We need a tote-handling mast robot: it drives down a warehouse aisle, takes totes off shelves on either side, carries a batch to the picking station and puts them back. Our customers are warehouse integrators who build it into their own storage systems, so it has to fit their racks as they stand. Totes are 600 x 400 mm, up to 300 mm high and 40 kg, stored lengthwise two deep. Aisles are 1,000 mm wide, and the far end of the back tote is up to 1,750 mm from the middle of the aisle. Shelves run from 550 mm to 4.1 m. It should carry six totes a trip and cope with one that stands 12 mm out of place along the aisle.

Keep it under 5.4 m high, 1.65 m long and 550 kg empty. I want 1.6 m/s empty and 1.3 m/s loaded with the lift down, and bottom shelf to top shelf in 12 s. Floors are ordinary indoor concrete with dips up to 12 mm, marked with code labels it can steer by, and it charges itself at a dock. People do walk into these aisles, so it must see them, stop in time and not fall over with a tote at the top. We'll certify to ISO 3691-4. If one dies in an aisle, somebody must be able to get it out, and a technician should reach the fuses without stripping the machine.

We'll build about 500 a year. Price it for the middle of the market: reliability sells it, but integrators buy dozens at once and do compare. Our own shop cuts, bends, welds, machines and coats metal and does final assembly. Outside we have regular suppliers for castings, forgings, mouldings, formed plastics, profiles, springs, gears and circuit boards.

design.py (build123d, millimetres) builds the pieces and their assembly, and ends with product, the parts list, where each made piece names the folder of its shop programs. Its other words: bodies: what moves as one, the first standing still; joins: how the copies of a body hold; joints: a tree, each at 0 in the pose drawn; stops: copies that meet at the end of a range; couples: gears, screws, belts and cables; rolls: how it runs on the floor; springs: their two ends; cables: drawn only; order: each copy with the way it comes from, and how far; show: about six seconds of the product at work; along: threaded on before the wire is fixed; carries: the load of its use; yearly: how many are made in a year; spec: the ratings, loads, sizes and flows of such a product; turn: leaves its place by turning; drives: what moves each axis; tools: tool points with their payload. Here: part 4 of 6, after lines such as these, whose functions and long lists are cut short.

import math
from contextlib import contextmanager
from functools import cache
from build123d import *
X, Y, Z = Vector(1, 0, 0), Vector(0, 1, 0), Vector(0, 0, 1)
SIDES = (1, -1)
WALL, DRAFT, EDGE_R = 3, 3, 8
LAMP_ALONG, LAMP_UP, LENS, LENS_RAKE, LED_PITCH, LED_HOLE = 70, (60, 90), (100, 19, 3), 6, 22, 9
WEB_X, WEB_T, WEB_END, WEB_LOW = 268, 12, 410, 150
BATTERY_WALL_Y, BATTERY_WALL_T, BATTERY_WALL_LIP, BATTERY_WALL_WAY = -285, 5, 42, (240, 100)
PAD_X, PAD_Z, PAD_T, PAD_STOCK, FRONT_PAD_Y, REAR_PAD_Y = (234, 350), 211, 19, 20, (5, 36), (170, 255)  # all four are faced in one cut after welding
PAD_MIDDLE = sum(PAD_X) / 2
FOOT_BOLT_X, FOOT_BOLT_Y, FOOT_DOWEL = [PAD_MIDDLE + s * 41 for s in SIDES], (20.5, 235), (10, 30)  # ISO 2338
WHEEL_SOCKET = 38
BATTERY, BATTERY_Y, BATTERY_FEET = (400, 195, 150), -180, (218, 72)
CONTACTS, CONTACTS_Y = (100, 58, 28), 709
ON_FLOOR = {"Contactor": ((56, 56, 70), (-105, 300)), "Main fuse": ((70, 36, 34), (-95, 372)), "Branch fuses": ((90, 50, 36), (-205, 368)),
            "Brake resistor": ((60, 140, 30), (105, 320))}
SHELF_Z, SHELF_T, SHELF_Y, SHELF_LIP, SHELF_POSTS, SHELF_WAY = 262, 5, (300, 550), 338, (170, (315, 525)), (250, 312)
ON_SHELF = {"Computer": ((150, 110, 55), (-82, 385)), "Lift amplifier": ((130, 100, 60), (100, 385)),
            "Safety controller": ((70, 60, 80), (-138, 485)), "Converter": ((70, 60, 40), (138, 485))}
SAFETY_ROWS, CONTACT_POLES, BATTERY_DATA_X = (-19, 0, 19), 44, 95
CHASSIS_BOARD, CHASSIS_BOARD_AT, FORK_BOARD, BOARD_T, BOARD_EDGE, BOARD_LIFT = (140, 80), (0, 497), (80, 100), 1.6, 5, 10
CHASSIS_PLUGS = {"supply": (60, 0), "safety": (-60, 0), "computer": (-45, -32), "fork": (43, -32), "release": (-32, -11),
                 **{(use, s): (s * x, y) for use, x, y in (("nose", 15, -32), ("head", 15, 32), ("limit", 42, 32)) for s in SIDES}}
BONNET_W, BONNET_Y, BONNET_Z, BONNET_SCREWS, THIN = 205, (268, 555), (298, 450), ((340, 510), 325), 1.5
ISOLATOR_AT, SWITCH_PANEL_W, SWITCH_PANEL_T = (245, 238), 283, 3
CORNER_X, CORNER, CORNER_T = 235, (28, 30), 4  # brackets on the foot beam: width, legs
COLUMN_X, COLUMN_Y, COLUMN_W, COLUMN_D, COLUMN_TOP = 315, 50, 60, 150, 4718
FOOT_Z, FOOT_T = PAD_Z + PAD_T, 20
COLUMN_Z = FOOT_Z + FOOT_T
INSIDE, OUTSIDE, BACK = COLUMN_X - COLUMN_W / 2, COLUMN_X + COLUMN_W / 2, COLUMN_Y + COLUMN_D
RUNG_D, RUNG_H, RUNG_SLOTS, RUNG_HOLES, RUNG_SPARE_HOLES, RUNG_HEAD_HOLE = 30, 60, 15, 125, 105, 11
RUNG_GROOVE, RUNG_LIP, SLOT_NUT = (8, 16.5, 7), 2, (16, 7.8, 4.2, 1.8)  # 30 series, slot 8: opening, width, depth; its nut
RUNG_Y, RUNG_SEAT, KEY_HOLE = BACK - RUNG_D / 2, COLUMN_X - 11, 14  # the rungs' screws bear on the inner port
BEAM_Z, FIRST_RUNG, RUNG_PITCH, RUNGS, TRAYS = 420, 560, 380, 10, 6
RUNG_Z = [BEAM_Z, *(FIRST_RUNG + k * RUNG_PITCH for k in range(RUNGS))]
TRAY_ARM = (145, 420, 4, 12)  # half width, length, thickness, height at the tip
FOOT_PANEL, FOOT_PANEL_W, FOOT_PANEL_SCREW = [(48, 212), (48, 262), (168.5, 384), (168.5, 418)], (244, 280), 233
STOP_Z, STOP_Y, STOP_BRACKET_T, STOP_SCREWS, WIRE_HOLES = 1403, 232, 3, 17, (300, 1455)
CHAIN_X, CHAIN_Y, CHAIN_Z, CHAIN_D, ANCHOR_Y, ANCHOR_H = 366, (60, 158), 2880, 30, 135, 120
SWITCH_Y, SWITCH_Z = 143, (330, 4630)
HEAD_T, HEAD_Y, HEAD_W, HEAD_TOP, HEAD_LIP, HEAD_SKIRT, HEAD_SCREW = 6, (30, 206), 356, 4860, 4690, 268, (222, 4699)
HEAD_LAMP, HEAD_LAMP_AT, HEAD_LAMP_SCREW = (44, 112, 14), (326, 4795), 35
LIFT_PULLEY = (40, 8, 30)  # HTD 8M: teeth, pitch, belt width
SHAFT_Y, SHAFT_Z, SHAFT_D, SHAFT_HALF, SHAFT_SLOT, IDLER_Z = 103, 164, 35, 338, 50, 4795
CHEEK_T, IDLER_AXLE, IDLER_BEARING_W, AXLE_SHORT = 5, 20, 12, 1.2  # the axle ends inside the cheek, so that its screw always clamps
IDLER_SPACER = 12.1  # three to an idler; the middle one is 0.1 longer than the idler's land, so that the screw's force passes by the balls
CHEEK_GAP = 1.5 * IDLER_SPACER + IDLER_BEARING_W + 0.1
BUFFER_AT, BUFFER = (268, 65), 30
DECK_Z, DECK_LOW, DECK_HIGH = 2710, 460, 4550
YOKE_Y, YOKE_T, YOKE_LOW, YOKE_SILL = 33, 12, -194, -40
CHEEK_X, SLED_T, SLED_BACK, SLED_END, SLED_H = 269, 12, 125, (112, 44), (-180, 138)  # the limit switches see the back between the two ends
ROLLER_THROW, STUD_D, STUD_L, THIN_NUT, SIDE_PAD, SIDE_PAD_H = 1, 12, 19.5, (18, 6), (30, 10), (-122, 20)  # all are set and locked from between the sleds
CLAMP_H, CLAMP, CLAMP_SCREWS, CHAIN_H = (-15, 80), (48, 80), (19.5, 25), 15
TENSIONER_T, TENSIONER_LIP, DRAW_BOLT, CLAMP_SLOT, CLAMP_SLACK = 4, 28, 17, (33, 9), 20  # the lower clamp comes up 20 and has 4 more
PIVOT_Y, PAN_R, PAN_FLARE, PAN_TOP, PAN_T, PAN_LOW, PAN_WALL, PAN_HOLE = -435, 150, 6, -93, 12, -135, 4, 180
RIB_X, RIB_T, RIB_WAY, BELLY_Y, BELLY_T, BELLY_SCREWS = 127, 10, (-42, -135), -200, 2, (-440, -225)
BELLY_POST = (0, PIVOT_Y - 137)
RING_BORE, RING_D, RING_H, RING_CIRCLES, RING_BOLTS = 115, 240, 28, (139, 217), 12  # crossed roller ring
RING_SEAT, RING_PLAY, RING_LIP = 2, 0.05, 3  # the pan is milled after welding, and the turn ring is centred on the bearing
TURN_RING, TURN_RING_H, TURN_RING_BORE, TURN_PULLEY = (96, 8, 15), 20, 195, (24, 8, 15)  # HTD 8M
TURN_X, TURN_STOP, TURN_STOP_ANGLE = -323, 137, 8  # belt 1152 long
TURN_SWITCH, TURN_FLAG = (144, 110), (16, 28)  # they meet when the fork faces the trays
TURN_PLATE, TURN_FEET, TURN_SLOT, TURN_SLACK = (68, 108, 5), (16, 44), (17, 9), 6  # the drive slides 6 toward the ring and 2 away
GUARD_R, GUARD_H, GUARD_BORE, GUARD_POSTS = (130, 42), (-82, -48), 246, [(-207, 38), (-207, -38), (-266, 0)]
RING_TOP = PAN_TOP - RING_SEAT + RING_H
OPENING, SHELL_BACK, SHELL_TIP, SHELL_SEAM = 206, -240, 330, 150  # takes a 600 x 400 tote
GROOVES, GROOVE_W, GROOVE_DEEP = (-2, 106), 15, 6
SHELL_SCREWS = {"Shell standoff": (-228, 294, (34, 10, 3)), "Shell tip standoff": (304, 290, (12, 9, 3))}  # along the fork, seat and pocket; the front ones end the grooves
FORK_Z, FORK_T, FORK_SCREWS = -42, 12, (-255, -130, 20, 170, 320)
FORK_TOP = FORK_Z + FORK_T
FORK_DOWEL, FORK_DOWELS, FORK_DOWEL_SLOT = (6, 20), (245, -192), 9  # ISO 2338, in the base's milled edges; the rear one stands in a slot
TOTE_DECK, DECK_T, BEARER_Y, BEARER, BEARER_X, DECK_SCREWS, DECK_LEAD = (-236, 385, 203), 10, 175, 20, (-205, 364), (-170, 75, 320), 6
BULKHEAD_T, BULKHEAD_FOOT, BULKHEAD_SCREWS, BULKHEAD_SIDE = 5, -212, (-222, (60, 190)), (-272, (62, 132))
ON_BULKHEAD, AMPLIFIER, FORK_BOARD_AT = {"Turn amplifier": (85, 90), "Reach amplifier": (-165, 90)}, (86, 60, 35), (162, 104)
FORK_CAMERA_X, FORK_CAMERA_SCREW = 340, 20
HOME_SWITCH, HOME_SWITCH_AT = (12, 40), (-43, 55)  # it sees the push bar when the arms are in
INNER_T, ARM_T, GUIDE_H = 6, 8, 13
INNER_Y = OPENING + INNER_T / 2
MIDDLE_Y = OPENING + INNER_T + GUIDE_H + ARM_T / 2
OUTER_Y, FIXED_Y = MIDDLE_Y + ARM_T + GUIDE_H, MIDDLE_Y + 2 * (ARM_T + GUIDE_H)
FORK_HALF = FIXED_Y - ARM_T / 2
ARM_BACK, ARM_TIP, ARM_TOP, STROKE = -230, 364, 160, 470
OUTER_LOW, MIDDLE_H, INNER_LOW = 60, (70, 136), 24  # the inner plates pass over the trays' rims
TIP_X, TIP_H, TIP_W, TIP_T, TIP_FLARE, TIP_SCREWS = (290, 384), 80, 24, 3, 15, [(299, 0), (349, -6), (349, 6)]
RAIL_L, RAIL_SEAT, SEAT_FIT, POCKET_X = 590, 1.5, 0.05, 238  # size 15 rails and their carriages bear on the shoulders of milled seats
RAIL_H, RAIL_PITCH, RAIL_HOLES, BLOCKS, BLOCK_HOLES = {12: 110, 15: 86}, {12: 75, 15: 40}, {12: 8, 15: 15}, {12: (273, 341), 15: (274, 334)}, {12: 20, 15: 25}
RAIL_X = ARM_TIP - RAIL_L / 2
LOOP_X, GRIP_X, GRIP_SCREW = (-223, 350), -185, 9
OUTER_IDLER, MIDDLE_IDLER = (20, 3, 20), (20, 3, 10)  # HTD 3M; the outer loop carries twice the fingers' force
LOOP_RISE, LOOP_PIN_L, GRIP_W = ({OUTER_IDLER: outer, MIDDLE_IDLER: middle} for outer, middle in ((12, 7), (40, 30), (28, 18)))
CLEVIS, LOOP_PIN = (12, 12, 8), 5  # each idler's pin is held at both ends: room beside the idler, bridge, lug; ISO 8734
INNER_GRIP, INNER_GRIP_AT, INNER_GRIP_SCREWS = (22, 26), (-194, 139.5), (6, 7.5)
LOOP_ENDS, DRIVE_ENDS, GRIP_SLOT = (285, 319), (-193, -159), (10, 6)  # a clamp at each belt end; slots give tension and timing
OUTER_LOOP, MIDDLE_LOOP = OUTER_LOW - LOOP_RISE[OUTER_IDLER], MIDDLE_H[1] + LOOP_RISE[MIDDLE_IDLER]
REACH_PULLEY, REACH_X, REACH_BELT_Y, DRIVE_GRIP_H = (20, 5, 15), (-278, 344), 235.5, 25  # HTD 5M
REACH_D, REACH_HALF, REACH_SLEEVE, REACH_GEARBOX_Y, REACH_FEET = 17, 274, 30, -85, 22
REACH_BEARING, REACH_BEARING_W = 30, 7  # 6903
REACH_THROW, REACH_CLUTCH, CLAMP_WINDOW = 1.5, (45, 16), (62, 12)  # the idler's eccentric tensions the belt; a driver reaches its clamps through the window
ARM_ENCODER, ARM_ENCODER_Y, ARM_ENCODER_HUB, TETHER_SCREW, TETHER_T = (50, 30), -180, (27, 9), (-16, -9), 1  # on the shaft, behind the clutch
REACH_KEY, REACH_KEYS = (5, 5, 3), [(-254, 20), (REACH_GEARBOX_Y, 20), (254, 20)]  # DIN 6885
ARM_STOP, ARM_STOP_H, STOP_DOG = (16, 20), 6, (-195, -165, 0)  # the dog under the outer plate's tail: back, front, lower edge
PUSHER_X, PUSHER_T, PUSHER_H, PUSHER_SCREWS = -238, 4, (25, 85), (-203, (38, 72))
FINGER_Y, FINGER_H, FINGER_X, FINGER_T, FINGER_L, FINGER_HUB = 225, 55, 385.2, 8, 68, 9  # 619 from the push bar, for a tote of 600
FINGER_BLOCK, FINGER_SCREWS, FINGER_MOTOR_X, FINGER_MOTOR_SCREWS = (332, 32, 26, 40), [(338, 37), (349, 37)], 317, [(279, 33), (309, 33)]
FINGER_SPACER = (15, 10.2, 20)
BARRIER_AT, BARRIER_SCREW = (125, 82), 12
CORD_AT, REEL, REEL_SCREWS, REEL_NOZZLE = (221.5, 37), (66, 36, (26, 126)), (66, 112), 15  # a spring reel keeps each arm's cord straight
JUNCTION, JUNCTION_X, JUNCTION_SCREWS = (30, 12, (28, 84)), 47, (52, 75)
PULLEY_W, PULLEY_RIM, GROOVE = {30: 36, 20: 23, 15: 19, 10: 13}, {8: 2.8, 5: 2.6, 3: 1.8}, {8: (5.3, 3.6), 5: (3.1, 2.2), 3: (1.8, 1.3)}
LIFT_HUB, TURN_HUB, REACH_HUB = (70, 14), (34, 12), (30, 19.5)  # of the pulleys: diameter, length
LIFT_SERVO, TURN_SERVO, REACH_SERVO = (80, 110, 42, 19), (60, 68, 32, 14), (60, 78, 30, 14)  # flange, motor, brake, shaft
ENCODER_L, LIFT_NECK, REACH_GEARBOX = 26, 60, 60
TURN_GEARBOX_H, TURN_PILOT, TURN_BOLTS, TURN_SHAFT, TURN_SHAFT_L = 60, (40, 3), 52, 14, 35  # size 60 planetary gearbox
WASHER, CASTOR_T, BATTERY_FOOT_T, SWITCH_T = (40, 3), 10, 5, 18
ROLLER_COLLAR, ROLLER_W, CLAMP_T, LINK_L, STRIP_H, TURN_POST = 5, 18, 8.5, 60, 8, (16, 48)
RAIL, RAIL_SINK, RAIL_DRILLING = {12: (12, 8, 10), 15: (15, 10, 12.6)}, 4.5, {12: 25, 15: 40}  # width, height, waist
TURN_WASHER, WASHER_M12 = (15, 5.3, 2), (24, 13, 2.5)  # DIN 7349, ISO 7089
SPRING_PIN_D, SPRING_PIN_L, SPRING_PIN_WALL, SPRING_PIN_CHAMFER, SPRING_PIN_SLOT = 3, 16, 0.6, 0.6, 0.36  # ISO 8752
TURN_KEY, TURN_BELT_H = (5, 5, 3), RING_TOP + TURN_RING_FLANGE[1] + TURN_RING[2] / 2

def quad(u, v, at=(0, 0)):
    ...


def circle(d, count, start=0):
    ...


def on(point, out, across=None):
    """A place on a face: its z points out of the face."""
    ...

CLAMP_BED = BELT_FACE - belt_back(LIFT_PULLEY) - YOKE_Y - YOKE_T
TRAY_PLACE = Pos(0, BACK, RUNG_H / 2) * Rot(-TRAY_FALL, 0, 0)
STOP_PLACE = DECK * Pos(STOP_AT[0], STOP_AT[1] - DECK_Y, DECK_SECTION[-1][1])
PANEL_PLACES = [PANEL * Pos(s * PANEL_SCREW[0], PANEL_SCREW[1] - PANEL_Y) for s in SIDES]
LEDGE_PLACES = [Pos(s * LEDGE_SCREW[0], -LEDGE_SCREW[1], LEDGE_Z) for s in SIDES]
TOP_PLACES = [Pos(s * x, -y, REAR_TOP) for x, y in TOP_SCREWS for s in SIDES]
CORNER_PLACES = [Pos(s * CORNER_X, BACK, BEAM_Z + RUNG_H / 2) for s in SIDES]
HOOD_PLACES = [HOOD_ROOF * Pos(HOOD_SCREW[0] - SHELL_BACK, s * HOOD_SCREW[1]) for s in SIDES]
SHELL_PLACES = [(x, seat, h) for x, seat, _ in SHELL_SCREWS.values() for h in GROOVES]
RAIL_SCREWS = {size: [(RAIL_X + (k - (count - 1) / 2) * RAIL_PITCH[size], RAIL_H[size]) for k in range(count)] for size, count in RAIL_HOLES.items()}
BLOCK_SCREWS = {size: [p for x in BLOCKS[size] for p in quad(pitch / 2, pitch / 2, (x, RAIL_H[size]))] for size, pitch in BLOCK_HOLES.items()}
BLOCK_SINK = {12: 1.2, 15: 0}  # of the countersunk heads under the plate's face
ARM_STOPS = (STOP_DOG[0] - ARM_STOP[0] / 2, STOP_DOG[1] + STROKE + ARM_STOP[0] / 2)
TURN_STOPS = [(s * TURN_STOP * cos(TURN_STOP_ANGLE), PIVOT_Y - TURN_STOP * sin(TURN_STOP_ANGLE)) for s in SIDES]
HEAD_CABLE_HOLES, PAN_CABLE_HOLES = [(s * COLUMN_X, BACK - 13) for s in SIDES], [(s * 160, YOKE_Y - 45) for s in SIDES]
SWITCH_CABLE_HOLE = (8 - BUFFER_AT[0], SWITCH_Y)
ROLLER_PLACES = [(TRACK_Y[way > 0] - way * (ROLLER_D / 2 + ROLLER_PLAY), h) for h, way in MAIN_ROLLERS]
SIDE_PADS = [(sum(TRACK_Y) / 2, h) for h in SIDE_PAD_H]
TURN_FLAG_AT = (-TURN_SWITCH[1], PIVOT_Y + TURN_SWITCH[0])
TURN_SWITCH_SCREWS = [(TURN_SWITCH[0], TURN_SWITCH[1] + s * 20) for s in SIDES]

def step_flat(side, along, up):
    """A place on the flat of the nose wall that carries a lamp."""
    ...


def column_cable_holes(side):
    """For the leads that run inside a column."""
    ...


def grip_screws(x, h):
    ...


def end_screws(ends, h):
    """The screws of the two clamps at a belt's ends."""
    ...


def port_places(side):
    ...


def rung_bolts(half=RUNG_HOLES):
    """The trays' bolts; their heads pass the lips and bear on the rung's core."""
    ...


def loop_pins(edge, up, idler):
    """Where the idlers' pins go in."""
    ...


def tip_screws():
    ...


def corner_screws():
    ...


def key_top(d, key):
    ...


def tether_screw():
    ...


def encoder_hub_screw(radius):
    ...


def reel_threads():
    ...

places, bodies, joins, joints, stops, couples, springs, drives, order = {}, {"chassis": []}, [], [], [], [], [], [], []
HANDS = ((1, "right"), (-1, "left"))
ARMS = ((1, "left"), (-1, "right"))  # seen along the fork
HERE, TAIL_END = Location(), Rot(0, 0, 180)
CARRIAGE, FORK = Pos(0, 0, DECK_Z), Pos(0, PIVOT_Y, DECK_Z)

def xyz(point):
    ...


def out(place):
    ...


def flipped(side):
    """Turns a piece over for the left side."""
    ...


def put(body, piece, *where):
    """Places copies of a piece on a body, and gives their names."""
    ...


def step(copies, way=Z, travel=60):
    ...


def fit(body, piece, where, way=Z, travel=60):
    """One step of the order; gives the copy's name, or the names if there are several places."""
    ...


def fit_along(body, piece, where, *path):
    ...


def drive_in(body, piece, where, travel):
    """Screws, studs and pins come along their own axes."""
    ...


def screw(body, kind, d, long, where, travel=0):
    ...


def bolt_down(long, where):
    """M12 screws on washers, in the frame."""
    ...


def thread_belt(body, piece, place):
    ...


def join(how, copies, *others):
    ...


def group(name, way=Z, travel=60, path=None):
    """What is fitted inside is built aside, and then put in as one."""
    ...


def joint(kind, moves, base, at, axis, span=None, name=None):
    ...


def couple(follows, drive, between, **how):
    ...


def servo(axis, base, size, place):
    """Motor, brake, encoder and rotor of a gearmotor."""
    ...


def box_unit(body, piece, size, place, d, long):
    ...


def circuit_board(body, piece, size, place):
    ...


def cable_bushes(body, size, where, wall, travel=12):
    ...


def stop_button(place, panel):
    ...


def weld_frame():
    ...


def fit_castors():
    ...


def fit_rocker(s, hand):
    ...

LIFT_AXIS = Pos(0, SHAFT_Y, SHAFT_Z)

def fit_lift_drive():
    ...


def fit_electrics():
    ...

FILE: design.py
def build_carriage():
    body, back = "carriage", YOKE_Y + YOKE_T
    yoke = fit(body, "Yoke", CARRIAGE * Pos(0, YOKE_Y))
    top = fit(body, "Pan top", CARRIAGE * Pos(0, 0, PAN_TOP), -Y)
    join("weld", top, yoke)
    ribs = fit(body, "Pan rib", [CARRIAGE * Pos(s * RIB_X) for s in SIDES], -Z, 100)
    join("weld", ribs, top, yoke)
    join("weld", fit(body, "Pan wall", CARRIAGE * Pos(0, 0, PAN_LOW), -Z, 100), top)
    join("weld", fit(body, "Belly post", CARRIAGE * on((*BELLY_POST, PAN_TOP - PAN_T), -Z), -Z), top)
    join("weld", fit(body, "Sled", [CARRIAGE * Pos(s * (CHEEK_X + SLED_T / 2)) for s in SIDES], Y), yoke)  # the inner seam is ground flush, where the arms pass
    cable_bushes(body, "plate", [CARRIAGE * Pos(*p, PAN_TOP) for p in PAN_CABLE_HOLES], top)
    fit(body, "Belly plate", CARRIAGE * Pos(0, 0, PAN_LOW), -Z)
    screw(body, "Button", 5, 12, [CARRIAGE * on((*p, PAN_LOW - BELLY_T), -Z) for p in (BELLY_POST, *((s * RIB_X, y) for s in SIDES for y in BELLY_SCREWS))])
    for s, rib in zip(SIDES, ribs):
        cable_bushes(body, "plate", [CARRIAGE * on((s * (RIB_X - RIB_T / 2), *RIB_WAY), -s * X)], rib)
        beds = [CARRIAGE * on((s * COLUMN_X, back, h), Y, X) for h in CLAMP_H]
        fit(body, "Belt clamp bed", beds, s * X)
        fit(body, "Belt clamp jaw", [bed * Pos(0, 0, CLAMP_BED) for bed in beds], s * X)
        lower, upper = angles = [CARRIAGE * on((s * COLUMN_X, YOKE_Y, h), -Y, up * X) for h, up in zip(CLAMP_H, SIDES)]
        fit(body, "Tensioner", angles, -Y)
        screw(body, "Cap", 5, 30, [angle * Pos(*p, TENSIONER_T) for angle in angles for p in quad(*CLAMP_SCREWS)])  # left 4 open for the belt's ends; the screws keep the jaws
        lip = on((0, CLAMP[1] / 2 - TENSIONER_T, DRAW_BOLT), -Y)
        drive_in(body, "Flange bolt M6x55", [upper * lip], 57)  # drawn up to 1400 N in the belt, the empty carriage hanging; then the lower clamp is tightened
        drive_in(body, "Flange nut", [lower * lip], 34)
        studs, pads = ([CARRIAGE * on((s * (CHEEK_X + SLED_T), *p), s * X, Z) for p in points] for points in (ROLLER_PLACES, SIDE_PADS))
        for stud in studs:
            roller = f"roller {len(places.get('Guide roller', [])) + 1}"
            step(put(body, "Roller stud", stud) + put(roller, "Guide roller", stud), out(stud), 22)
            joint("hinge", roller, body, stud, out(stud))
        drive_in(body, "Side pad", pads, 22)
        drive_in(body, "Thin nut M12", [p * on((0, 0, -SLED_T), -Z) for p in (*pads, *(stud * Pos(ROLLER_THROW) for stud in studs))], 10)
        fit(body, "Chain bracket", CARRIAGE * on((s * CHAIN_X, back, CHAIN_H), Y, X), Y)
    screw(body, "Cap", 5, 20, [CARRIAGE * on((x, YOKE_Y, h), -Y) for x, h in quad(CHAIN_X, 15, (0, CHAIN_H))])


def fit_idler(s, hand):
    body, half = f"{hand} lift idler", IDLER_SPACER / 2
    middle = on((s * COLUMN_X, SHAFT_Y, IDLER_Z), s * X)
    with group(body, Z, 100):
        idler = fit(body, "Lift idler", middle)
        for face in (middle, middle * Rot(180, 0, 0)):
            seat = face * Pos(0, 0, half)
            if face is not middle:
                fit("chassis", "Idler spacer", face * Pos(0, 0, -half), out(face), 30)
            outer, _ = step(put(body, "Idler bearing outer ring", seat) + put("chassis", "Idler bearing inner ring", seat), out(face), 20)
            join("glue", outer, idler)  # retaining compound, which cures with the inner rings clamped
            fit("chassis", "Idler spacer", seat * Pos(0, 0, IDLER_BEARING_W), out(face), 20)
    drive_in("chassis", "Idler axle", [middle * Pos(0, 0, CHEEK_GAP + CHEEK_T)], 80)
    end = middle * Rot(180, 0, 0) * Pos(0, 0, CHEEK_GAP + CHEEK_T)
    drive_in("chassis", "End washer", [end], 20)
    screw("chassis", "Cap", 8, 20, [end * Pos(0, 0, WASHER[1])])
    joint("hinge", body, "chassis", middle, X)


def build_mast():
    fit("chassis", "Right column", Pos(COLUMN_X, COLUMN_Y, COLUMN_Z))
    fit("chassis", "Rung", Pos(0, RUNG_Y, BEAM_Z), -X)
    for s in SIDES:
        nuts = [on((s * FOOT_PANEL_SCREW, BACK - RUNG_D + RUNG_LIP, BEAM_Z - RUNG_SLOTS), -Y, X), Pos(s * CORNER_X, RUNG_Y, BEAM_Z + RUNG_H / 2 - RUNG_LIP)]
        fit("chassis", "Slot nut", nuts, -X, INSIDE + s * CORNER_X + 20)
    fit("chassis", "Corner bracket", CORNER_PLACES)
    screw("chassis", "Button", 6, 10, [corner * corner_screws()[0] for corner in CORNER_PLACES])
    fit("chassis", "Rung", [Pos(0, RUNG_Y, z) for z in RUNG_Z[1:]], -X)
    fit("chassis", "Left column", Pos(-COLUMN_X, COLUMN_Y, COLUMN_Z), -X)
    screw("chassis", "Cap", 8, 40, [on((s * RUNG_SEAT, RUNG_Y, z + v * RUNG_SLOTS), s * X) for s in SIDES for z in RUNG_Z for v in SIDES], 85)
    for s, hand in HANDS:
        cable_bushes("chassis", "column", column_cable_holes(s), f"{hand.capitalize()} column-1")
        fit("chassis", f"{hand.capitalize()} foot", Pos(0, 0, FOOT_Z), -Z)
        screw("chassis", "Countersunk", 10, 45, [on((*p, FOOT_Z), -Z) for p in port_places(s)])
    lower = drive_in("chassis", "Lift buffer", [Pos(s * BUFFER_AT[0], BUFFER_AT[1], COLUMN_Z) for s in SIDES], 20)
    switches = [on((-INSIDE, SWITCH_Y, z), X, Z) for z in SWITCH_Z]
    fit("chassis", "Limit switch", switches, X)
    screw("chassis", "Cap", 4, 25, [p * Pos(s * 20, 0, SWITCH_T) for p in switches for s in SIDES])
    with group("carriage", Z, COLUMN_TOP - DECK_Z - YOKE_LOW + 10):
        build_carriage()
    with group("head"):
        plate = fit("chassis", "Head plate", Pos(0, 0, COLUMN_TOP))
        join("weld", fit("chassis", "Idler cheek", [Pos(s * COLUMN_X + u * (CHEEK_GAP + CHEEK_T / 2), SHAFT_Y, IDLER_Z) for s in SIDES for u in SIDES]), plate)
        cable_bushes("chassis", "head", [Pos(*p, COLUMN_TOP + HEAD_T) for p in (*HEAD_CABLE_HOLES, SWITCH_CABLE_HOLE)], plate)
        upper = drive_in("chassis", "Lift buffer", [on((s * BUFFER_AT[0], BUFFER_AT[1], COLUMN_TOP), -Z) for s in SIDES], 20)
        drive_in("chassis", "Nut M8", [Pos(s * BUFFER_AT[0], BUFFER_AT[1], COLUMN_TOP + HEAD_T) for s in SIDES], 15)
    screw("chassis", "Cap", 10, 30, [Pos(*p, COLUMN_TOP + HEAD_T) for s in SIDES for p in port_places(s)])
    for s, hand in HANDS:
        fit_idler(s, hand)
    joint("slide", "carriage", "chassis", (0, COLUMN_Y, DECK_Z), Z, (DECK_LOW - DECK_Z, DECK_HIGH - DECK_Z), "lift")
    stops.extend({"joint": "lift", "at": z - DECK_Z, "between": ["Sled-1", buffer]} for z, buffer in ((DECK_LOW, lower[0]), (DECK_HIGH, upper[0])))


def raise_mast():
    for n, dowel in enumerate(drive_in("chassis", "Foot dowel", [Pos(s * PAD_MIDDLE, FOOT_BOLT_Y[0], PAD_Z) for s in SIDES], 32), 1):
        join("press", dowel, f"Front pad-{n}")
    with group("mast", Z, 150):
        build_mast()
    for y in FOOT_BOLT_Y:
        bolt_down(40, [Pos(s * x, y, COLUMN_Z) for s in SIDES for x in FOOT_BOLT_X])
    for n, (s, hand) in enumerate(HANDS, 1):
        belt = thread_belt("chassis", "Lift belt", LIFT_AXIS * on((s * COLUMN_X, 0, 0), X, Z))
        couple(f"{hand} lift idler", "lift shaft", [f"Lift idler-{n}", f"Lift pulley-{n}"], belt=belt)
        fit("chassis", f"{hand.capitalize()} chain anchor", Pos(s * OUTSIDE, 0, CHAIN_Z), s * X)
        screw("chassis", "Button", 4, 8, [on((s * (OUTSIDE + 3), ANCHOR_Y, CHAIN_Z + ANCHOR_H - h), s * X) for h in (15, 45)])
        link = on((s * CHAIN_X, CHAIN_Y[1] + CHAIN_D / 2, CHAIN_Z + LINK_L / 2), -Y, X)
        fit("chassis", "Chain bracket", link, -Y)
        screw("chassis", "Cap", 5, 12, [link * on((0, v * 15, -3), -Z) for v in SIDES])
        bracket = Pos(s * COLUMN_X, BACK, STOP_Z) * flipped(s)
        fit("chassis", "Stop bracket", bracket, Y)
        screw("chassis", "Button", 4, 8, [bracket * on((0, STOP_BRACKET_T, v * STOP_SCREWS), Y) for v in SIDES])
        stop_button(bracket * on((COLUMN_W / 2, STOP_Y - BACK, 0), X), STOP_BRACKET_T)
    couple("lift shaft", "lift", ["Lift pulley-1", "Belt clamp jaw-1"], ratio=-360 / (LIFT_PULLEY[0] * LIFT_PULLEY[1]), belt="Lift belt-1")
    drives.append({"joint": "lift", "by": ["Lift motor-1", "Lift rotor-1"], "rated": 1700, "peak": 4200, "speed": 500, "brake": True})
    with group("head cover", Z, 180):
        cover = fit("chassis", "Head cover", Pos(0, 0, HEAD_TOP))
        join("weld", fit("chassis", "Head back", Pos(0, HEAD_Y[1], HEAD_TOP), Y), cover)
        lamps = [on((s * HEAD_LAMP_AT[0], HEAD_Y[0], HEAD_LAMP_AT[1]), -Y, X) for s in SIDES]
        fit("chassis", "Head lamp", lamps, -Y)
        screw("chassis", "Button", 4, 8, [p * on((0, v * HEAD_LAMP_SCREW, -THIN), -Z) for p in lamps for v in SIDES])
    screw("chassis", "Button", 4, 8, [on((s * HEAD_SCREW[0], y, HEAD_SCREW[1]), way) for s in SIDES for y, way in zip(HEAD_Y, (-Y, Y))])


def on_arm(s, x, y, h, outward=1):
    """A place on the outer or the inner face of one of the arm's plates."""
    return FORK * on((x, s * y, h), outward * s * Y, X)


def fit_loop_ends(body, clamp, s, y, h):
    """The two clamps that tie a loop to the stage below."""
    fit(body, clamp, [on_arm(s, x, y - ARM_T / 2, h, -1) for x in LOOP_ENDS], -s * Y, 20)
    screw(body, "Flanged", 4, 12, [on_arm(s, u, y + ARM_T / 2, v) for u, v in end_screws(LOOP_ENDS, h)])


def fit_rail(body, s, face, size):
    """The inner plate's rail takes a screw in every third hole."""
    fit(body, f"Rail {size}", on_arm(s, RAIL_X, face, RAIL_H[size]), s * Y, 20)
    screw(body, "Cap", 3, RAIL[size][1], [on_arm(s, x, face + RAIL[size][1] - RAIL_SINK, h) for x, h in RAIL_SCREWS[size]])


def slide_on_carriages(body, s, face, size):
    for x in BLOCKS[size]:
        fit(body, f"Rail carriage {size}", on_arm(s, x, face, RAIL_H[size]), X, ARM_TIP - x + 32)


def fit_loop_idlers(body, plate, middle, edge, up):
    idlers, (piece, idler) = [], ("Loop idler", MIDDLE_IDLER) if up > 0 else ("Outer loop idler", OUTER_IDLER)
    for k, (pin, way) in enumerate(zip((middle * p for p in loop_pins(edge, up, idler)), (-X, X)), 1):
        name, seat = f"{body} idler {k}", pin * Pos(0, 0, -CLEVIS[2] - LOOP_RISE[idler])
        idlers.append(fit(name, piece, seat, way, 30))
        join("glue", drive_in(body, f"{piece} pin", [pin * Pos(0, 0, -LOOP_PIN_L[idler])], LOOP_PIN_L[idler] + 2), plate)  # retaining compound
        joint("hinge", name, body, seat, out(seat))
    return idlers


def fit_finger(s, hand):
    body, face = f"{hand} finger", INNER_Y - INNER_T / 2
    x, long, _, _ = FINGER_BLOCK
    at = lambda x: FORK * Pos(x, s * FINGER_Y, FINGER_H)
    end = at(FINGER_X) * on((0, 0, 0), X, Z)
    with group(body, s * Y, 30):
        bearing = fit("inner arms", "Finger block", at(x))
        join("press", drive_in("inner arms", "Finger bush", [at(x) * on((0, 0, 0), -X), at(x + long) * on((0, 0, 0), X)], 12), bearing)
        shaft = fit(body, "Finger shaft", end, -X, 70)
        fit(body, "Finger spacer", end * Pos(0, 0, -FINGER_SPACER[2]), X, 32)
        finger = fit(body, "Finger", end, X, 12)
        join("press", fit(body, "Finger pin", end * on((0, SPRING_PIN_L / 2, FINGER_T / 2), Y, Z), -s * Y, 22), finger, shaft)
    motor = step(put("inner arms", "Finger motor", at(FINGER_MOTOR_X)) + put(body, "Finger motor output", at(FINGER_MOTOR_X) * on((0, 0, 0), X, Z)), -X, 12)
    screw("inner arms", "Countersunk", 4, 16, [on_arm(s, u, face, h, -1) for u, h in FINGER_SCREWS + FINGER_MOTOR_SCREWS])
    screw(body, "Set", 3, 5, [at(FINGER_MOTOR_X + 6) * Pos(0, 0, 7.5)])
    joint("hinge", body, "inner arms", end, s * X, (0, 90))
    drives.append({"joint": body, "by": motor, "rated": 1.5, "peak": 3, "speed": 300})


def build_arms():
    """Both telescopes, from the inner plates outward; gives the clamps and idlers that their belts lie on."""
    inner, face, links = "inner arms", INNER_Y + INNER_T / 2, {}
    fit(inner, "Push bar", FORK)
    for s, hand in ARMS:
        middle, outer = f"{hand} middle", f"{hand} outer"
        sunk = lambda d, long, points: screw(inner, "Countersunk", d, long, [on_arm(s, x, OPENING, h, -1) for x, h in points])
        fit(inner, f"{hand.capitalize()} inner plate", FORK * Pos(0, s * INNER_Y), -s * Y, 20)
        sunk(4, 10, [(PUSHER_SCREWS[0], h) for h in PUSHER_SCREWS[1]])
        fit(inner, "Light barrier", on_arm(s, BARRIER_AT[0], face, BARRIER_AT[1]), s * Y, 20)
        sunk(3, 10, [(BARRIER_AT[0] + u * BARRIER_SCREW, BARRIER_AT[1]) for u in SIDES])
        fit(inner, "Junction box", FORK * Pos(JUNCTION_X, s * (face + JUNCTION[1] / 2)), s * Y, 20)
        sunk(4, 16, [(JUNCTION_X, h) for h in JUNCTION_SCREWS])
        fit(inner, "Arm tip", FORK * Pos(0, s * face, TIP_H) * Rot(0 if s > 0 else 180, 0, 0), s * Y, 20)
        sunk(4, 10, tip_screws())
        links[inner, s] = fit(inner, "Inner loop clamp", FORK * on((INNER_GRIP_AT[0], s * face, INNER_GRIP_AT[1]), s * Y, -s * X), s * Y, 20)
        sunk(4, 10, quad(*INNER_GRIP_SCREWS, INNER_GRIP_AT))
        fit_rail(inner, s, face, 12)
        slide_on_carriages(middle, s, face, 12)
        fit_finger(s, hand)
        for body, y, edge, up, size in ((middle, MIDDLE_Y, MIDDLE_H[1], 1, 12), (outer, OUTER_Y, OUTER_LOW, -1, 15)):
            with group(body, s * Y, 40):
                plate = fit(body, f"{body.capitalize()} plate", FORK * Pos(0, s * y))
                if body == middle:
                    links[body, s] = fit(body, "Outer loop clamp", on_arm(s, GRIP_X, y + ARM_T / 2, OUTER_LOOP), s * Y, 20)
                    screw(body, "Button", 4, 12, [on_arm(s, u, y - ARM_T / 2, h, -1) for u, h in grip_screws(GRIP_X, OUTER_LOOP)])
                else:
                    fit_loop_ends(body, "Loop clamp", s, y, MIDDLE_LOOP)
                    links[body, s], _ = fit(body, "Reach belt clamp", [FORK * Pos(x, s * (y - ARM_T / 2)) * Rot(0, 0, 0 if s > 0 else 180) for x in DRIVE_ENDS], -s * Y, 20)
                    screw(body, "Flanged", 4, 16, [on_arm(s, u, y + ARM_T / 2, h) for u, h in end_screws(DRIVE_ENDS, DRIVE_GRIP_H)])
                links[body] = fit_loop_idlers(body, plate, FORK * Pos(0, s * y), edge, up)
                fit_rail(body, s, y + ARM_T / 2 - RAIL_SEAT, 15)
            screw(body, "Countersunk", 3, 10, [on_arm(s, x, y + ARM_T / 2 - BLOCK_SINK[size], h) for x, h in BLOCK_SCREWS[size]])
            if body == middle:
                slide_on_carriages(outer, s, y + ARM_T / 2 - RAIL_SEAT, 15)
    return links


REACH_AXIS, TURN_FOOT = FORK * Pos(REACH_X[0], 0, 0), FORK * Pos(TURN_X, 0, FORK_Z)
REACH_BOX = REACH_AXIS * Pos(0, REACH_GEARBOX_Y) * Rot(0, 0, 90)
REACH_FLANGE, TURN_FLANGE_AT = REACH_BOX * Pos(0, 0, REACH_GEARBOX / 2), TURN_FOOT * Pos(0, 0, TURN_GEARBOX_H)
BULKHEAD_BACK = SHELL_BACK - BULKHEAD_T


def fit_fork_drives():
    pinion, feet = FORK * on((TURN_X, 0, TURN_BELT_H), -Z, X), [TURN_FOOT * Pos(*p, FORK_T) for p in quad(*TURN_FEET)]
    with group("turn drive", -X, 80):
        fit("fork", "Turn plate", TURN_FOOT)
        step(put("fork", "Turn gearbox", TURN_FOOT) + put("turn pinion", "Turn gearbox output", TURN_FOOT) + servo("turn", "fork", TURN_SERVO, TURN_FLANGE_AT))
        screw("fork", "Countersunk", 5, 12, [TURN_FOOT * on((*p, -TURN_PLATE[2]), -Z) for p in circle(TURN_BOLTS, 4, 45)])
        fit("turn pinion", "Turn pulley", pinion, -Z, 40)
        screw("turn pinion", "Set", 5, 6, [pinion * on((key_top(TURN_SHAFT, TURN_KEY) + 6, 0, (PULLEY_W[TURN_PULLEY[2]] + TURN_HUB[1]) / 2), X)])
    drive_in("fork", "Thick washer M5", feet, 10)
    screw("fork", "Cap", 5, 20, [p * Pos(0, 0, TURN_WASHER[2]) for p in feet])
    joint("hinge", "turn pinion", "fork", pinion, Z)
    couple("turn rotor", "turn pinion", ["Turn rotor-1", "Turn gearbox output-1"], ratio=25, unit=True)
    shaft, along = "reach shaft", REACH_AXIS * Rot(0, 0, 90)
    key, encoder = lambda y: along * Pos(y, 0, REACH_D / 2 - REACH_KEY[2]), REACH_AXIS * on((0, ARM_ENCODER_Y, 0), Y, X)
    with group("reach drive"):
        fit(shaft, "Reach shaft", along)
        fit(shaft, "Reach key", key(REACH_GEARBOX_Y))
        output = put(shaft, "Reach gearbox output", REACH_BOX) + put(shaft, "Reach clutch", REACH_BOX * on((-REACH_GEARBOX / 2, 0, 0), -X))
        step(put("fork", "Reach gearbox", REACH_BOX) + output + servo("reach", "fork", REACH_SERVO, REACH_FLANGE), -Y, 230)
        step(put("fork", "Arm encoder", encoder) + put(shaft, "Arm encoder hub", encoder), -Y, 140)
        screw(shaft, "Set", 4, 4, [encoder * encoder_hub_screw(REACH_D / 2 + 4)])
        for s, (y, _) in zip(SIDES, REACH_KEYS[::-2]):
            wheel = REACH_AXIS * on((0, s * REACH_BELT_Y, 0), s * Y, Z)
            fit(shaft, "Reach key", key(y))
            fit(shaft, "Reach pulley", wheel, s * Y, 50)
            screw(shaft, "Set", 4, 4, [wheel * on((key_top(REACH_D, REACH_KEY) + 4, 0, (PULLEY_W[REACH_PULLEY[2]] + REACH_HUB[1]) / 2), X)])
    screw("fork", "Cap", 5, 20, [FORK * on((*p, FORK_Z), -Z) for p in quad(REACH_FEET, REACH_FEET, (REACH_X[0], REACH_GEARBOX_Y))])
    screw("fork", "Cap", 4, 12, [encoder * tether_screw()])
    joint("hinge", shaft, "fork", REACH_AXIS, Y)
    couple("reach rotor", shaft, ["Reach rotor-1", "Reach gearbox output-1"], ratio=10, unit=True)

def build_fork():
    base = fit("fork", "Fork base", FORK * Pos(0, 0, FORK_Z))
    join("press", drive_in("fork", "Fork dowel", [on_arm(s, x, FORK_HALF + ARM_T - FORK_DOWEL[1], FORK_Z + FORK_T / 2) for s in SIDES for x in FORK_DOWELS], 15), base)
    drive_in("fork", "Stop post", [FORK * on((TURN_STOP, 0, FORK_Z), -Z)], 15)
    fit("fork", "Fork camera", FORK * Pos(FORK_CAMERA_X, 0, FORK_Z), -Z)
    screw("fork", "Cap", 4, 20, [FORK * Pos(FORK_CAMERA_X, s * FORK_CAMERA_SCREW, FORK_TOP) for s in SIDES])
    fit("fork", "Limit switch", FORK * on((*TURN_SWITCH, FORK_Z), -Z, Y), -Z)
    screw("fork", "Cap", 4, 25, [FORK * on((*p, FORK_Z - SWITCH_T), -Z) for p in TURN_SWITCH_SCREWS])
    fit_fork_drives()
    with group("bulkhead", Z, 220):
        fit("fork", "Bulkhead", FORK)
        reels = [FORK * Pos(BULKHEAD_BACK, s * CORD_AT[0]) for s in SIDES]
        fit("fork", "Cord reel", reels, -X)
        screw("fork", "Button", 4, 12, [reel * p * Pos(0, 0, BULKHEAD_T) for reel in reels for p in reel_threads()])
        fit("fork", "Home switch", FORK * on((SHELL_BACK, *HOME_SWITCH_AT), X), -X, 10)
        fit("fork", "Home switch nut", FORK * on((BULKHEAD_BACK, *HOME_SWITCH_AT), -X, Z), -X, 40)
        for at in ON_BULKHEAD.values():
            box_unit("fork", "Fork amplifier", AMPLIFIER, FORK * on((BULKHEAD_BACK, *at), -X, Z), 4, 8)
        circuit_board("fork", "Fork board", FORK_BOARD, FORK * on((BULKHEAD_BACK, *FORK_BOARD_AT), -X, Y))
    screw("fork", "Cap", 5, 12, [FORK * Pos(BULKHEAD_SCREWS[0], s * y, FORK_TOP + BULKHEAD_T) for s in SIDES for y in BULKHEAD_SCREWS[1]])
    posts, idlers, face = {}, {}, FIXED_Y + ARM_T / 2
    for s, hand in ARMS:
        with group(f"{hand} fixed plate", s * Y, 60):
            plate = fit("fork", f"{hand.capitalize()} fixed plate", FORK * Pos(0, s * FIXED_Y))
            fit_loop_ends("fork", "Outer loop clamp", s, FIXED_Y, OUTER_LOOP)
            posts[s] = drive_in("fork", "Arm stop", [on_arm(s, x, FORK_HALF, ARM_STOP_H, -1) for x in ARM_STOPS], 10)
            stud, idler = FORK * on((REACH_X[1], s * FORK_HALF, 0), -s * Y, Z), f"{hand} reach idler"
            _, idlers[s] = step(put("fork", "Reach idler stud", stud) + put(idler, "Reach idler", stud * Pos(0, 0, FORK_HALF - REACH_BELT_Y)), out(stud), 18)
            drive_in("fork", "Thin nut M12", [stud * on((REACH_THROW, 0, -ARM_T), -Z)], 10)
            joint("hinge", idler, "fork", stud, out(stud))
        screw("fork", "Cap", 5, 20, [on_arm(s, x, face, FORK_Z + FORK_T / 2) for x in FORK_SCREWS])
        screw("fork", "Cap", 4, 12, [on_arm(s, BULKHEAD_SIDE[0], face, h) for h in BULKHEAD_SIDE[1]])
        seat = on_arm(s, REACH_X[0], REACH_HALF - REACH_BEARING_W, 0)
        outer, inner = step(put("fork", "Reach bearing outer ring", seat) + put("reach shaft", "Reach bearing inner ring", seat), s * Y, 10)
        join("glue", outer, plate)  # retaining compound
        join("glue", inner, "Reach shaft-1")
    with group("arms", Z, 170):
        links = build_arms()
    lead = REACH_PULLEY[0] * REACH_PULLEY[1] / 360
    for n, (s, hand) in enumerate(ARMS, 1):
        middle, outer, slide = f"{hand} middle", f"{hand} outer", "reach" if s > 0 else f"{hand} outer"
        slide_on_carriages("fork", s, OUTER_Y + ARM_T / 2 - RAIL_SEAT, 15)
        screw("fork", "Cap", 3, 10, [on_arm(s, x, face, h) for x, h in BLOCK_SCREWS[15]])
        belt = thread_belt("fork", "Reach belt", REACH_AXIS * on((0, s * REACH_BELT_Y, 0), Y, X))
        runs = ((outer, "Outer loop", OUTER_Y, OUTER_LOOP), (middle, "Arm loop", MIDDLE_Y, MIDDLE_LOOP))
        loops = {body: thread_belt(body, piece, FORK * Pos(LOOP_X[0], s * y, h)) for body, piece, y, h in runs}
        joint("slide", outer, "fork", on_arm(s, 0, OUTER_Y, RAIL_H[15]), X, (0, STROKE), slide)
        joint("slide", middle, outer, on_arm(s, 0, MIDDLE_Y, RAIL_H[15]), X, (0, STROKE))
        stops.extend({"joint": slide, "at": at, "between": [f"{hand.capitalize()} outer plate-1", bolt]} for at, bolt in zip((0, STROKE), posts[s]))
        couple(f"{hand} reach idler", "reach shaft", [idlers[s], f"Reach pulley-{n}"], belt=belt)
        for body, loop in loops.items():
            couple(f"{body} idler 2", f"{body} idler 1", links[body][::-1], belt=loop)
        couple(middle, slide, [links[middle, s], links[outer][0]], ratio=1, belt=loops[outer])
        if s > 0:
            couple("reach shaft", slide, [f"Reach pulley-{n}", links[outer, s]], ratio=1 / lead, belt=belt)
            joint("slide", "inner arms", middle, on_arm(s, 0, INNER_Y, RAIL_H[12]), X, (0, STROKE))  # the right telescope carries and drives them too
            couple("inner arms", middle, [links["inner arms", s], links[middle][0]], ratio=1, belt=loops[middle])
        else:
            couple(slide, "reach shaft", [links[outer, s], f"Reach pulley-{n}"], ratio=lead, belt=belt)
    # The slip clutch lets go at 14 N m: 880 N at the outer plates, 293 N at the fingers, 240 N after losses and cord reels. A tote of 40 kg needs 180 N,
    # within the motor's rating. Above 3.3 m the amplifier's current limit falls with the height, to 205 N of pull at the top, so that a snag lifts no castor.
    drives.append({"joint": "reach", "by": ["Reach motor-1", "Reach rotor-1"], "rated": 720, "peak": 880, "speed": 500, "brake": True})


def fit_fork():
    ring = FORK * Pos(0, 0, PAN_TOP - RING_SEAT)
    step(put("carriage", "Slewing outer ring", ring) + put("fork", "Slewing inner ring", ring))
    fit("carriage", "Turn ring", FORK * Pos(0, 0, RING_TOP))
    screw("carriage", "Cap", 8, 50, [FORK * Pos(*p, RING_TOP + TURN_RING_H - 9) for p in circle(RING_CIRCLES[1], RING_BOLTS, 15)])
    screw("carriage", "Cap", 8, 8, [CARRIAGE * Pos(*p, PAN_TOP) for p in TURN_STOPS])
    drive_in("carriage", "Turn flag", [CARRIAGE * Pos(*TURN_FLAG_AT, PAN_TOP)], 15)
    fit("fork", "Fork hub", FORK * Pos(0, 0, RING_TOP))
    with group("fork", Z, 100):
        build_fork()
    screw("fork", "Cap", 8, 55, [FORK * Pos(*p, FORK_TOP) for p in circle(RING_CIRCLES[0], RING_BOLTS)])
    belt = thread_belt("fork", "Turn belt", FORK * Pos(0, 0, TURN_BELT_H) * TAIL_END)  # endless: it is laid round the ring before the fork is set on
    drive_in("fork", "Guard standoff", [FORK * on((*p, FORK_Z), -Z) for p in GUARD_POSTS], 8)
    with group("belt guard", -X, 160):
        floor = fit("fork", "Guard floor", FORK * Pos(0, 0, GUARD_H[0]))
        join("weld", fit("fork", "Guard wall", FORK * Pos(0, 0, GUARD_H[0])), floor)
    screw("fork", "Button", 4, 8, [FORK * on((*p, GUARD_H[0] - THIN), -Z) for p in GUARD_POSTS])
    joint("hinge", "fork", "carriage", ring, Z, (0, 180), "turn")
    couple("turn pinion", "turn", ["Turn pulley-1", "Turn ring-1"], ratio=-TURN_RING[0] / TURN_PULLEY[0], belt=belt)
    drives.append({"joint": "turn", "by": ["Turn motor-1", "Turn rotor-1"], "rated": 54, "peak": 140, "speed": 90, "brake": True})
    fit("fork", "Deck bearer", [FORK * Pos(0, s * BEARER_Y, FORK_TOP) for s in SIDES], Z, 200)
    fit("fork", "Tote deck", FORK, X, 640)
    screw("fork", "Countersunk", 5, 40, [FORK * Pos(x, s * BEARER_Y) for x in DECK_SCREWS for s in SIDES])
    for s, hand in ARMS:
        for piece, (x, _, _) in SHELL_SCREWS.items():
            drive_in("fork", piece, [on_arm(s, x, FIXED_Y + ARM_T / 2, h) for h in GROOVES], 10)
        fit("fork", f"{hand.capitalize()} shell", FORK, s * Y, 130)
        screw("fork", "Button", 4, 8, [on_arm(s, *p) for p in SHELL_PLACES], 50)
    fit("fork", "Fork hood", FORK, -X, 170)
    screw("fork", "Button", 4, 8, [FORK * p for p in HOOD_PLACES])


def fit_covers():
    fit_along("chassis", "Foot panel", [HERE], [0, 0, 60], [0, -250, 0])
    screw("chassis", "Button", 6, 8, [on((s * FOOT_PANEL_SCREW, FOOT_PANEL[-1][0], BEAM_Z - RUNG_SLOTS), -Y) for s in SIDES])
    with group("front cover", path=[[0, 0, 180], [0, -900, 0]]):
        cover = fit("chassis", "Front cover", HERE)
        for s in SIDES:
            lamp = step_flat(s, LAMP_ALONG, sum(LAMP_UP) / 2)
            join("glue", fit("chassis", "Nose lamp", lamp * Pos(0, 0, -WALL), -out(lamp), 20), cover)
            join("glue", fit("chassis", "Nose lens", [step_flat(s, LAMP_ALONG, up) * Pos(0, 0, LENS[2] / 2) * flipped(s) for up in LAMP_UP], out(lamp), 20), cover)
        stop_button(STOP_PLACE, WALL)
    with group("switch panel", Y, 360):
        fit("chassis", "Switch panel", HERE)
        for s, front, back in ((-1, "Isolator", "Isolator contacts"), (1, "Antenna", "Antenna nut")):
            hole = Pos(s * ISOLATOR_AT[0], ISOLATOR_AT[1], BONNET_Z[1])
            fit("chassis", front, hole, Z, 20)
            fit("chassis", back, hole * Pos(0, 0, -SWITCH_PANEL_T) * Rot(180, 0, 0), -Z, 20)
    screw("chassis", "Button", 6, 10, [corner * corner_screws()[1] for corner in CORNER_PLACES])
    fit("chassis", "Electrics bonnet", HERE, Y, 360)
    screw("chassis", "Button", 5, 8, [on((s * BONNET_W, y, BONNET_SCREWS[1]), s * X) for s in SIDES for y in BONNET_SCREWS[0]])
    fit_along("chassis", "Rear cover", [TAIL_END], [0, 0, 260], [0, 650, 0])  # it comes off alone, and opens the way to fuses and contactor
    fit_along("chassis", "Button screw M5x12", LEDGE_PLACES, [0, 0, 14], [0, -200, 0])
    screw("chassis", "Button", 5, 12, PANEL_PLACES + [TAIL_END * p for p in LEDGE_PLACES + TOP_PLACES], 120)


def fit_trays():
    for k, z in enumerate(RUNG_Z[1:TRAYS + 1], 1):
        with group(f"tray {k}", Z, 100):
            tray = fit("chassis", "Tray", Pos(0, 0, z) * TRAY_PLACE)
            join("weld", [fit("chassis", f"{hand.capitalize()} tray bracket", Pos(0, BACK, z), -Z) for _, hand in HANDS], tray)
        bolts = [Pos(0, RUNG_Y, z) * p for p in rung_bolts()]
        fit_along("chassis", "Cap screw M6x35", [p * Pos(0, 0, -RUNG_GROOVE[2]) for p in bolts], [0, -44, 0], [0, 0, -30], [0, -260, 0])
        fit_along("chassis", "Flange nut", [p * on((0, 0, -RUNG_D - TRAY_ARM[2]), -Z) for p in bolts], [0, 14, 0], [0, 0, -60], [0, 560, 0])


# Screws on the rockers, the carriage and the fork go in with medium thread locker
weld_frame()
fit_castors()
for hand in HANDS:
    fit_rocker(*hand)
fit_lift_drive()
fit_electrics()
raise_mast()
fit_fork()
fit_trays()
fit_covers()


# Electrics
#   50.4 V, 100 A: battery > 100 A fuse > isolator > contactor > branch fuses, whose return bar goes back to the battery; 16 mm2 a pole. Branches:
#     both wheel drives (25 A fuses; 15 A, 40 A peak; 2 x 2.5 mm2), the lift amplifier (40 A fuse; 25 A, 70 A peak; 6 mm2 a pole) and, by the right
#     drag chain, the fork's two amplifiers (25 A fuse; 10 A, 30 A peak each; 2 x 2.5 mm2). The charge contacts go to the battery's own protected
#     charge port, 16 mm2 a pole.
#   24 V, 10 A: isolator > 10 A fuse > converter > chassis board, which feeds computer, safety controller, lamps and switches, and by the left
#     drag chain the fork board (3 A).
#   CAN: computer > lift amplifier > right wheel > left wheel, and battery > computer > chassis board > fork board > turn amplifier > reach amplifier.
#     The battery reports charge, cell temperatures and warnings, and closes its charge port only while the dock's pilot contact is made.
#   Wheel drives: motor, brake and encoder on the driver in the end cap.
#   Lift, turn and reach servos: one lead for motor and brake (the lift's 4 x 4 + 2 x 1 mm2) and one for the encoder, each to its amplifier; the
#     brake resistor on the lift's. The turn amplifier reads its home switch. The reach amplifier takes the arms' place from the encoder behind
#     the clutch, and stops when that and the motor's disagree.
#   Fingers: a bridge each on the fork board, limited to 0.85 A, with their position sensors and the light barrier, by a cord reel and a junction box on each arm.
#   Safety controller, inputs: two laser scanners, three stop buttons, two safety edges, the contactor's mirror contact, reset button, mode switch,
#     the pendant's enabling switch, the safe encoders of both wheels and of the lift, and both channels of the arms' home switch, on a screened
#     lead of its own in the right drag chain. It holds wheels and lift at a standstill until the arms are in. It limits the speed by the deck's
#     height: 1.8 m/s up to 1 m, 1.0 up to 2.6 m and 0.3 above, as at the charger and in manual mode. It switches the scanners' fields with speed
#     and direction; they are sized for the full load, so the 1.5 m/s laden is the computer's setting and needs no safe input. A stop first runs
#     down a watched ramp (SS1), of 0.5 m/s2 with the deck above 2.6 m. After a stop button or an edge it stays off until reset is pressed and let go.
#   Its outputs: the contactor; two STO channels for the lift amplifier and, in the CAN lead, both wheels; and through both boards and the left drag
#     chain two STO channels for the fork's amplifiers and the switched 24 V, 2 A of the finger bridges. All brakes close without power.
#   Mode switch: automatic; manual, from a pendant in the service socket; release, which holds STO and feeds the two release buttons with
#     24 V, 2 A, from the robot or, if that is dead, from a pack in the service socket. While held, one opens both wheels' brakes; the other opens
#     the lift's, and the fork sinks slowly against the motor's windings, which the amplifier's relay shorts. The fourth position, arms, holds STO
#     and feeds only the reach amplifier's release input, from the same source, through both boards and the left drag chain: the reach brake stays
#     open until the key is turned back.
#   The computer bars turning and reaching when the lean, from its inertial unit, and the steering error together use up the room beside the racks.
#   Limit switches and lamps: chassis board. Floor camera and antenna: computer.
#   Fork camera: 24 V from the fork board, and an Ethernet lead of its own, through the hub and the left drag chain, to the computer.
#   The leads in a column hang in its rear chamber, walled off from the belt.

cables = []
UNITS = {name: size for name, (size, _) in (ON_FLOOR | ON_SHELF).items()} | {"Fork amplifier": AMPLIFIER}


def plug(piece, place, n=1):
    """A socket, given in the coordinates of its piece."""
    copy = f"{piece}-{n}"
    return next(body for body, copies in bodies.items() if copy in copies), places[piece][n - 1] * place


def socket(piece, along, n=1, row=0):
    return plug(piece, Pos(along, row, UNITS[piece][2] + STRIP_H), n)


def header(use):
    return plug("Chassis board", Pos(*CHASSIS_PLUGS[use], BOARD_T))


def via(*points, body="chassis", frame=HERE):
    """Points on a cable's way; three more numbers give its direction there."""
    return [[body, xyz(frame * Pos(*p[:3])), *([list(p[3:])] if p[3:] else [])] for p in points]


def in_fork(*points):
    return via(*points, body="fork", frame=FORK)


def lead(d, start, way, end, colour="black"):
    ends = [[body, xyz(place), xyz(sense * out(place))] for (body, place), sense in ((start, 1), (end, -1))]
    cables.append({"d": d, "finish": f"{colour} rubber", "through": [ends[0], *way, ends[1]]})


def under_shaft(s, lane):
    """Under the lift shaft and up in front of the shelf."""
    return via((s * 165, SHAFT_Y, 118 + lane), (s * (175 + lane), 220, 170), (s * (175 + lane), 270, 290), (s * (160 + lane), 320, 400))


def from_nose(s, lane):
    """Through the battery wall and over the wheel motor."""
    way = ((236, -340, 104), (BATTERY_WALL_WAY[0], BATTERY_WALL_Y, BATTERY_WALL_WAY[1]), (238, -180, 125), (226, -100, 172), (180, -30, 172))
    return via(*((s * x, y, z + lane) for x, y, z in way)) + under_shaft(s, lane)


def through_ear(s, y, z, outward):
    """Through the bush in one of the shelf's ears, by y and z off its middle."""
    return via((s * (BONNET_W - SHELF_T), SHELF_WAY[0] + y, SHELF_WAY[1] + z, outward * s, 0, 0))


def down_column(s, top, lane, rise=0):
    """In the column's cable chamber, out at its foot and under the bonnet; rise is the lead's place in the bushes."""
    x, y = s * (COLUMN_X + lane), BACK - 30
    return via((x, y, top, 0, 0, -1), (x, y, WIRE_HOLES[0] + 45, 0, 0, -1), (s * (COLUMN_X + 0.55 * lane), BACK, WIRE_HOLES[0] + rise, 0, 1, 0),
               (s * 280, 244 + lane, 306 + rise)) + through_ear(s, 0.7 * lane, 4 + rise, -1) + via((s * 150, 270 + lane, 355 + rise))


def servo_leads(axis, size, d, first, second):
    flange, long, brake, _ = size
    lead(d, first[0], first[1], plug(f"{axis} motor", on((0, flange / 2 + 12, long - 18), Y)), "orange")
    lead(5, second[0], second[1], plug(f"{axis} encoder", on((0, flange / 2 + 8, long + brake + 12), Y)), "green")


def wheel_socket(n, x, side=1):
    return plug("Wheel driver", on((x, side * WHEEL_SOCKET, -142), -Z), n)


def wire_power():
    battery = lambda x: plug("Battery", on((x, BATTERY[1] / 2 + STRIP_H, BATTERY[2] - 35), Y))
    isolator, branch = lambda y: plug("Isolator contacts", Pos(0, y, 60)), lambda k: socket("Branch fuses", 9 * k - 36)
    output = lambda along: socket("Safety controller", along, row=SAFETY_ROWS[0])
    lead(8, battery(-138), via((-138, 30, 125), (-145, 200, 130), (-135, 330, 165)), socket("Main fuse", -22), "red")
    lead(8, socket("Main fuse", 22), via((-90, 345, 185), (-140, 272, 265)) + through_ear(-1, 6, -6, 1) + via((-236, 252, 328)), isolator(-10), "red")
    lead(8, isolator(10), via((-236, 236, 328)) + through_ear(-1, -6, -6, -1) + via((-145, 250, 265), (-128, 285, 180)), socket("Contactor", -20), "red")
    lead(8, socket("Contactor", 20), via((-105, 325, 185), (-155, 358, 155)), branch(8), "red")
    lead(5, socket("Contactor", -10), via((-130, 325, 165), (-168, 360, 135)), branch(7), "red")
    lead(8, battery(-116), via((-116, 30, 115), (-150, 190, 110), (-192, 325, 150)), branch(6))
    for s, colour in zip(SIDES, ("red", "black")):
        pole = plug("Charge contacts", on((s * CONTACT_POLES, -CONTACTS[1] / 2 - STRIP_H, CONTACTS[2] / 2), -Y))
        way = via((s * CONTACT_POLES, 630, 54, 0, -1, 0), (s * 14, 520, 62), (s * 5, WEB_END + 4, 75, 0, -1, 0), (s * 5 - 25, 290, 60), (s * 5 - 70, 150, 65), (s * 7 - 82, 30, 110))
        lead(8, pole, way, battery(s * 9 - 82), colour)
    pilot = plug("Charge contacts", on((CONTACT_POLES, -CONTACTS[1] / 2, CONTACTS[2] + STRIP_H / 2), -Y))
    lead(4, pilot, via((CONTACT_POLES, 630, 72, 0, -1, 0), (14, 520, 76), (0, WEB_END + 4, 83, 0, -1, 0), (30, 290, 92), (98, 170, 105), (104, 60, 118), (104, -20, 150)), battery(BATTERY_DATA_X + 9))
    lead(5, battery(BATTERY_DATA_X - 9), via((86, -20, 160), (86, 48, 192), (86, 120, 212), (60, 255, 262), (-15, 320, 385)), socket("Computer", 50), "violet")
    lead(8, branch(0), via((-232, 325, 145), (-165, 200, 90), (-115, 90, 85), (-145, 20, 100)), wheel_socket(2, 0))
    lead(8, branch(1), via((-220, 325, 140), (-150, 235, 80), (-60, 205, 70), (50, 200, 60), (105, 120, 70), (145, 20, 100)), wheel_socket(1, 0))
    for k, lane, colour in ((2, 0, "red"), (5, 8, "black")):
        way = via((9 * k - 234, 340, 160), (2 * lane - 198, 292, 190), (-120, 270 + lane, 232), (-50, 268 + lane, 290), (15 - lane, 320, 390))
        lead(6, branch(k), way, socket("Lift amplifier", -48 - lane), colour)
    servo_leads("Lift", LIFT_SERVO, 13, (socket("Lift amplifier", -30), via((74, 333, 388, 0, -1, 0), (88, 281, 330, 0.3, 0, -1), (114, 288, 232, 0, 0.2, -1))),
                (socket("Lift amplifier", -12), via((95, 320, 392), (118, 268, 290), (130, 335, 200))))
    lead(5, socket("Lift amplifier", 10), via((118, 320, 392), (138, 268, 290), (132, 300, 160)), socket("Brake resistor", 10))
    lead(5, branch(4), via((-204, 345, 185), (-194, 298, 215), (-162, 274, 245), (-152, 268, 300), (-140, 330, 420), (0, 440, 420), (100, 478, 375)), socket("Converter", -20))
    lead(5, socket("Converter", 0), via((105, 500, 365)), header("supply"))
    lead(5, header("computer"), via((-40, 435, 375)), socket("Computer", 60))
    lead(6, header("safety"), via((-80, 488, 392)), output(26))
    lead(5, output(16), via((-116, 430, 390)), socket("Computer", -20), "blue")
    lead(5, output(-27), via((-175, 400, 400), (-182, 275, 330), (-120, 280, 200)), socket("Contactor", 5))
    lead(4, socket("Computer", 0), via((-50, 388, 385), (95, 392, 390)), socket("Lift amplifier", 25), "violet")
    lead(4, output(6), via((-105, 462, 425), (105, 402, 405)), socket("Lift amplifier", 38), "yellow")
    lead(5, socket("Lift amplifier", 52), via((152, 320, 392), (152, 268, 290), (140, 200, 130), (135, 90, 110), (155, 24, 108)), wheel_socket(1, -6), "violet")
    lead(5, wheel_socket(1, 6), via((150, 22, 92), (80, 32, 65), (-80, 32, 65), (-150, 22, 92)), wheel_socket(2, 6), "violet")
    for n, (s, over) in enumerate(zip(SIDES, (via((120, 375, 432), (-110, 455, 412)), via((-162, 430, 405)))), 1):
        lead(5, wheel_socket(n, 0, -1), via((s * 160, -52, 106), (s * 148, 10, 132)) + under_shaft(s, 15) + over, output(5 * s - 10), "green")
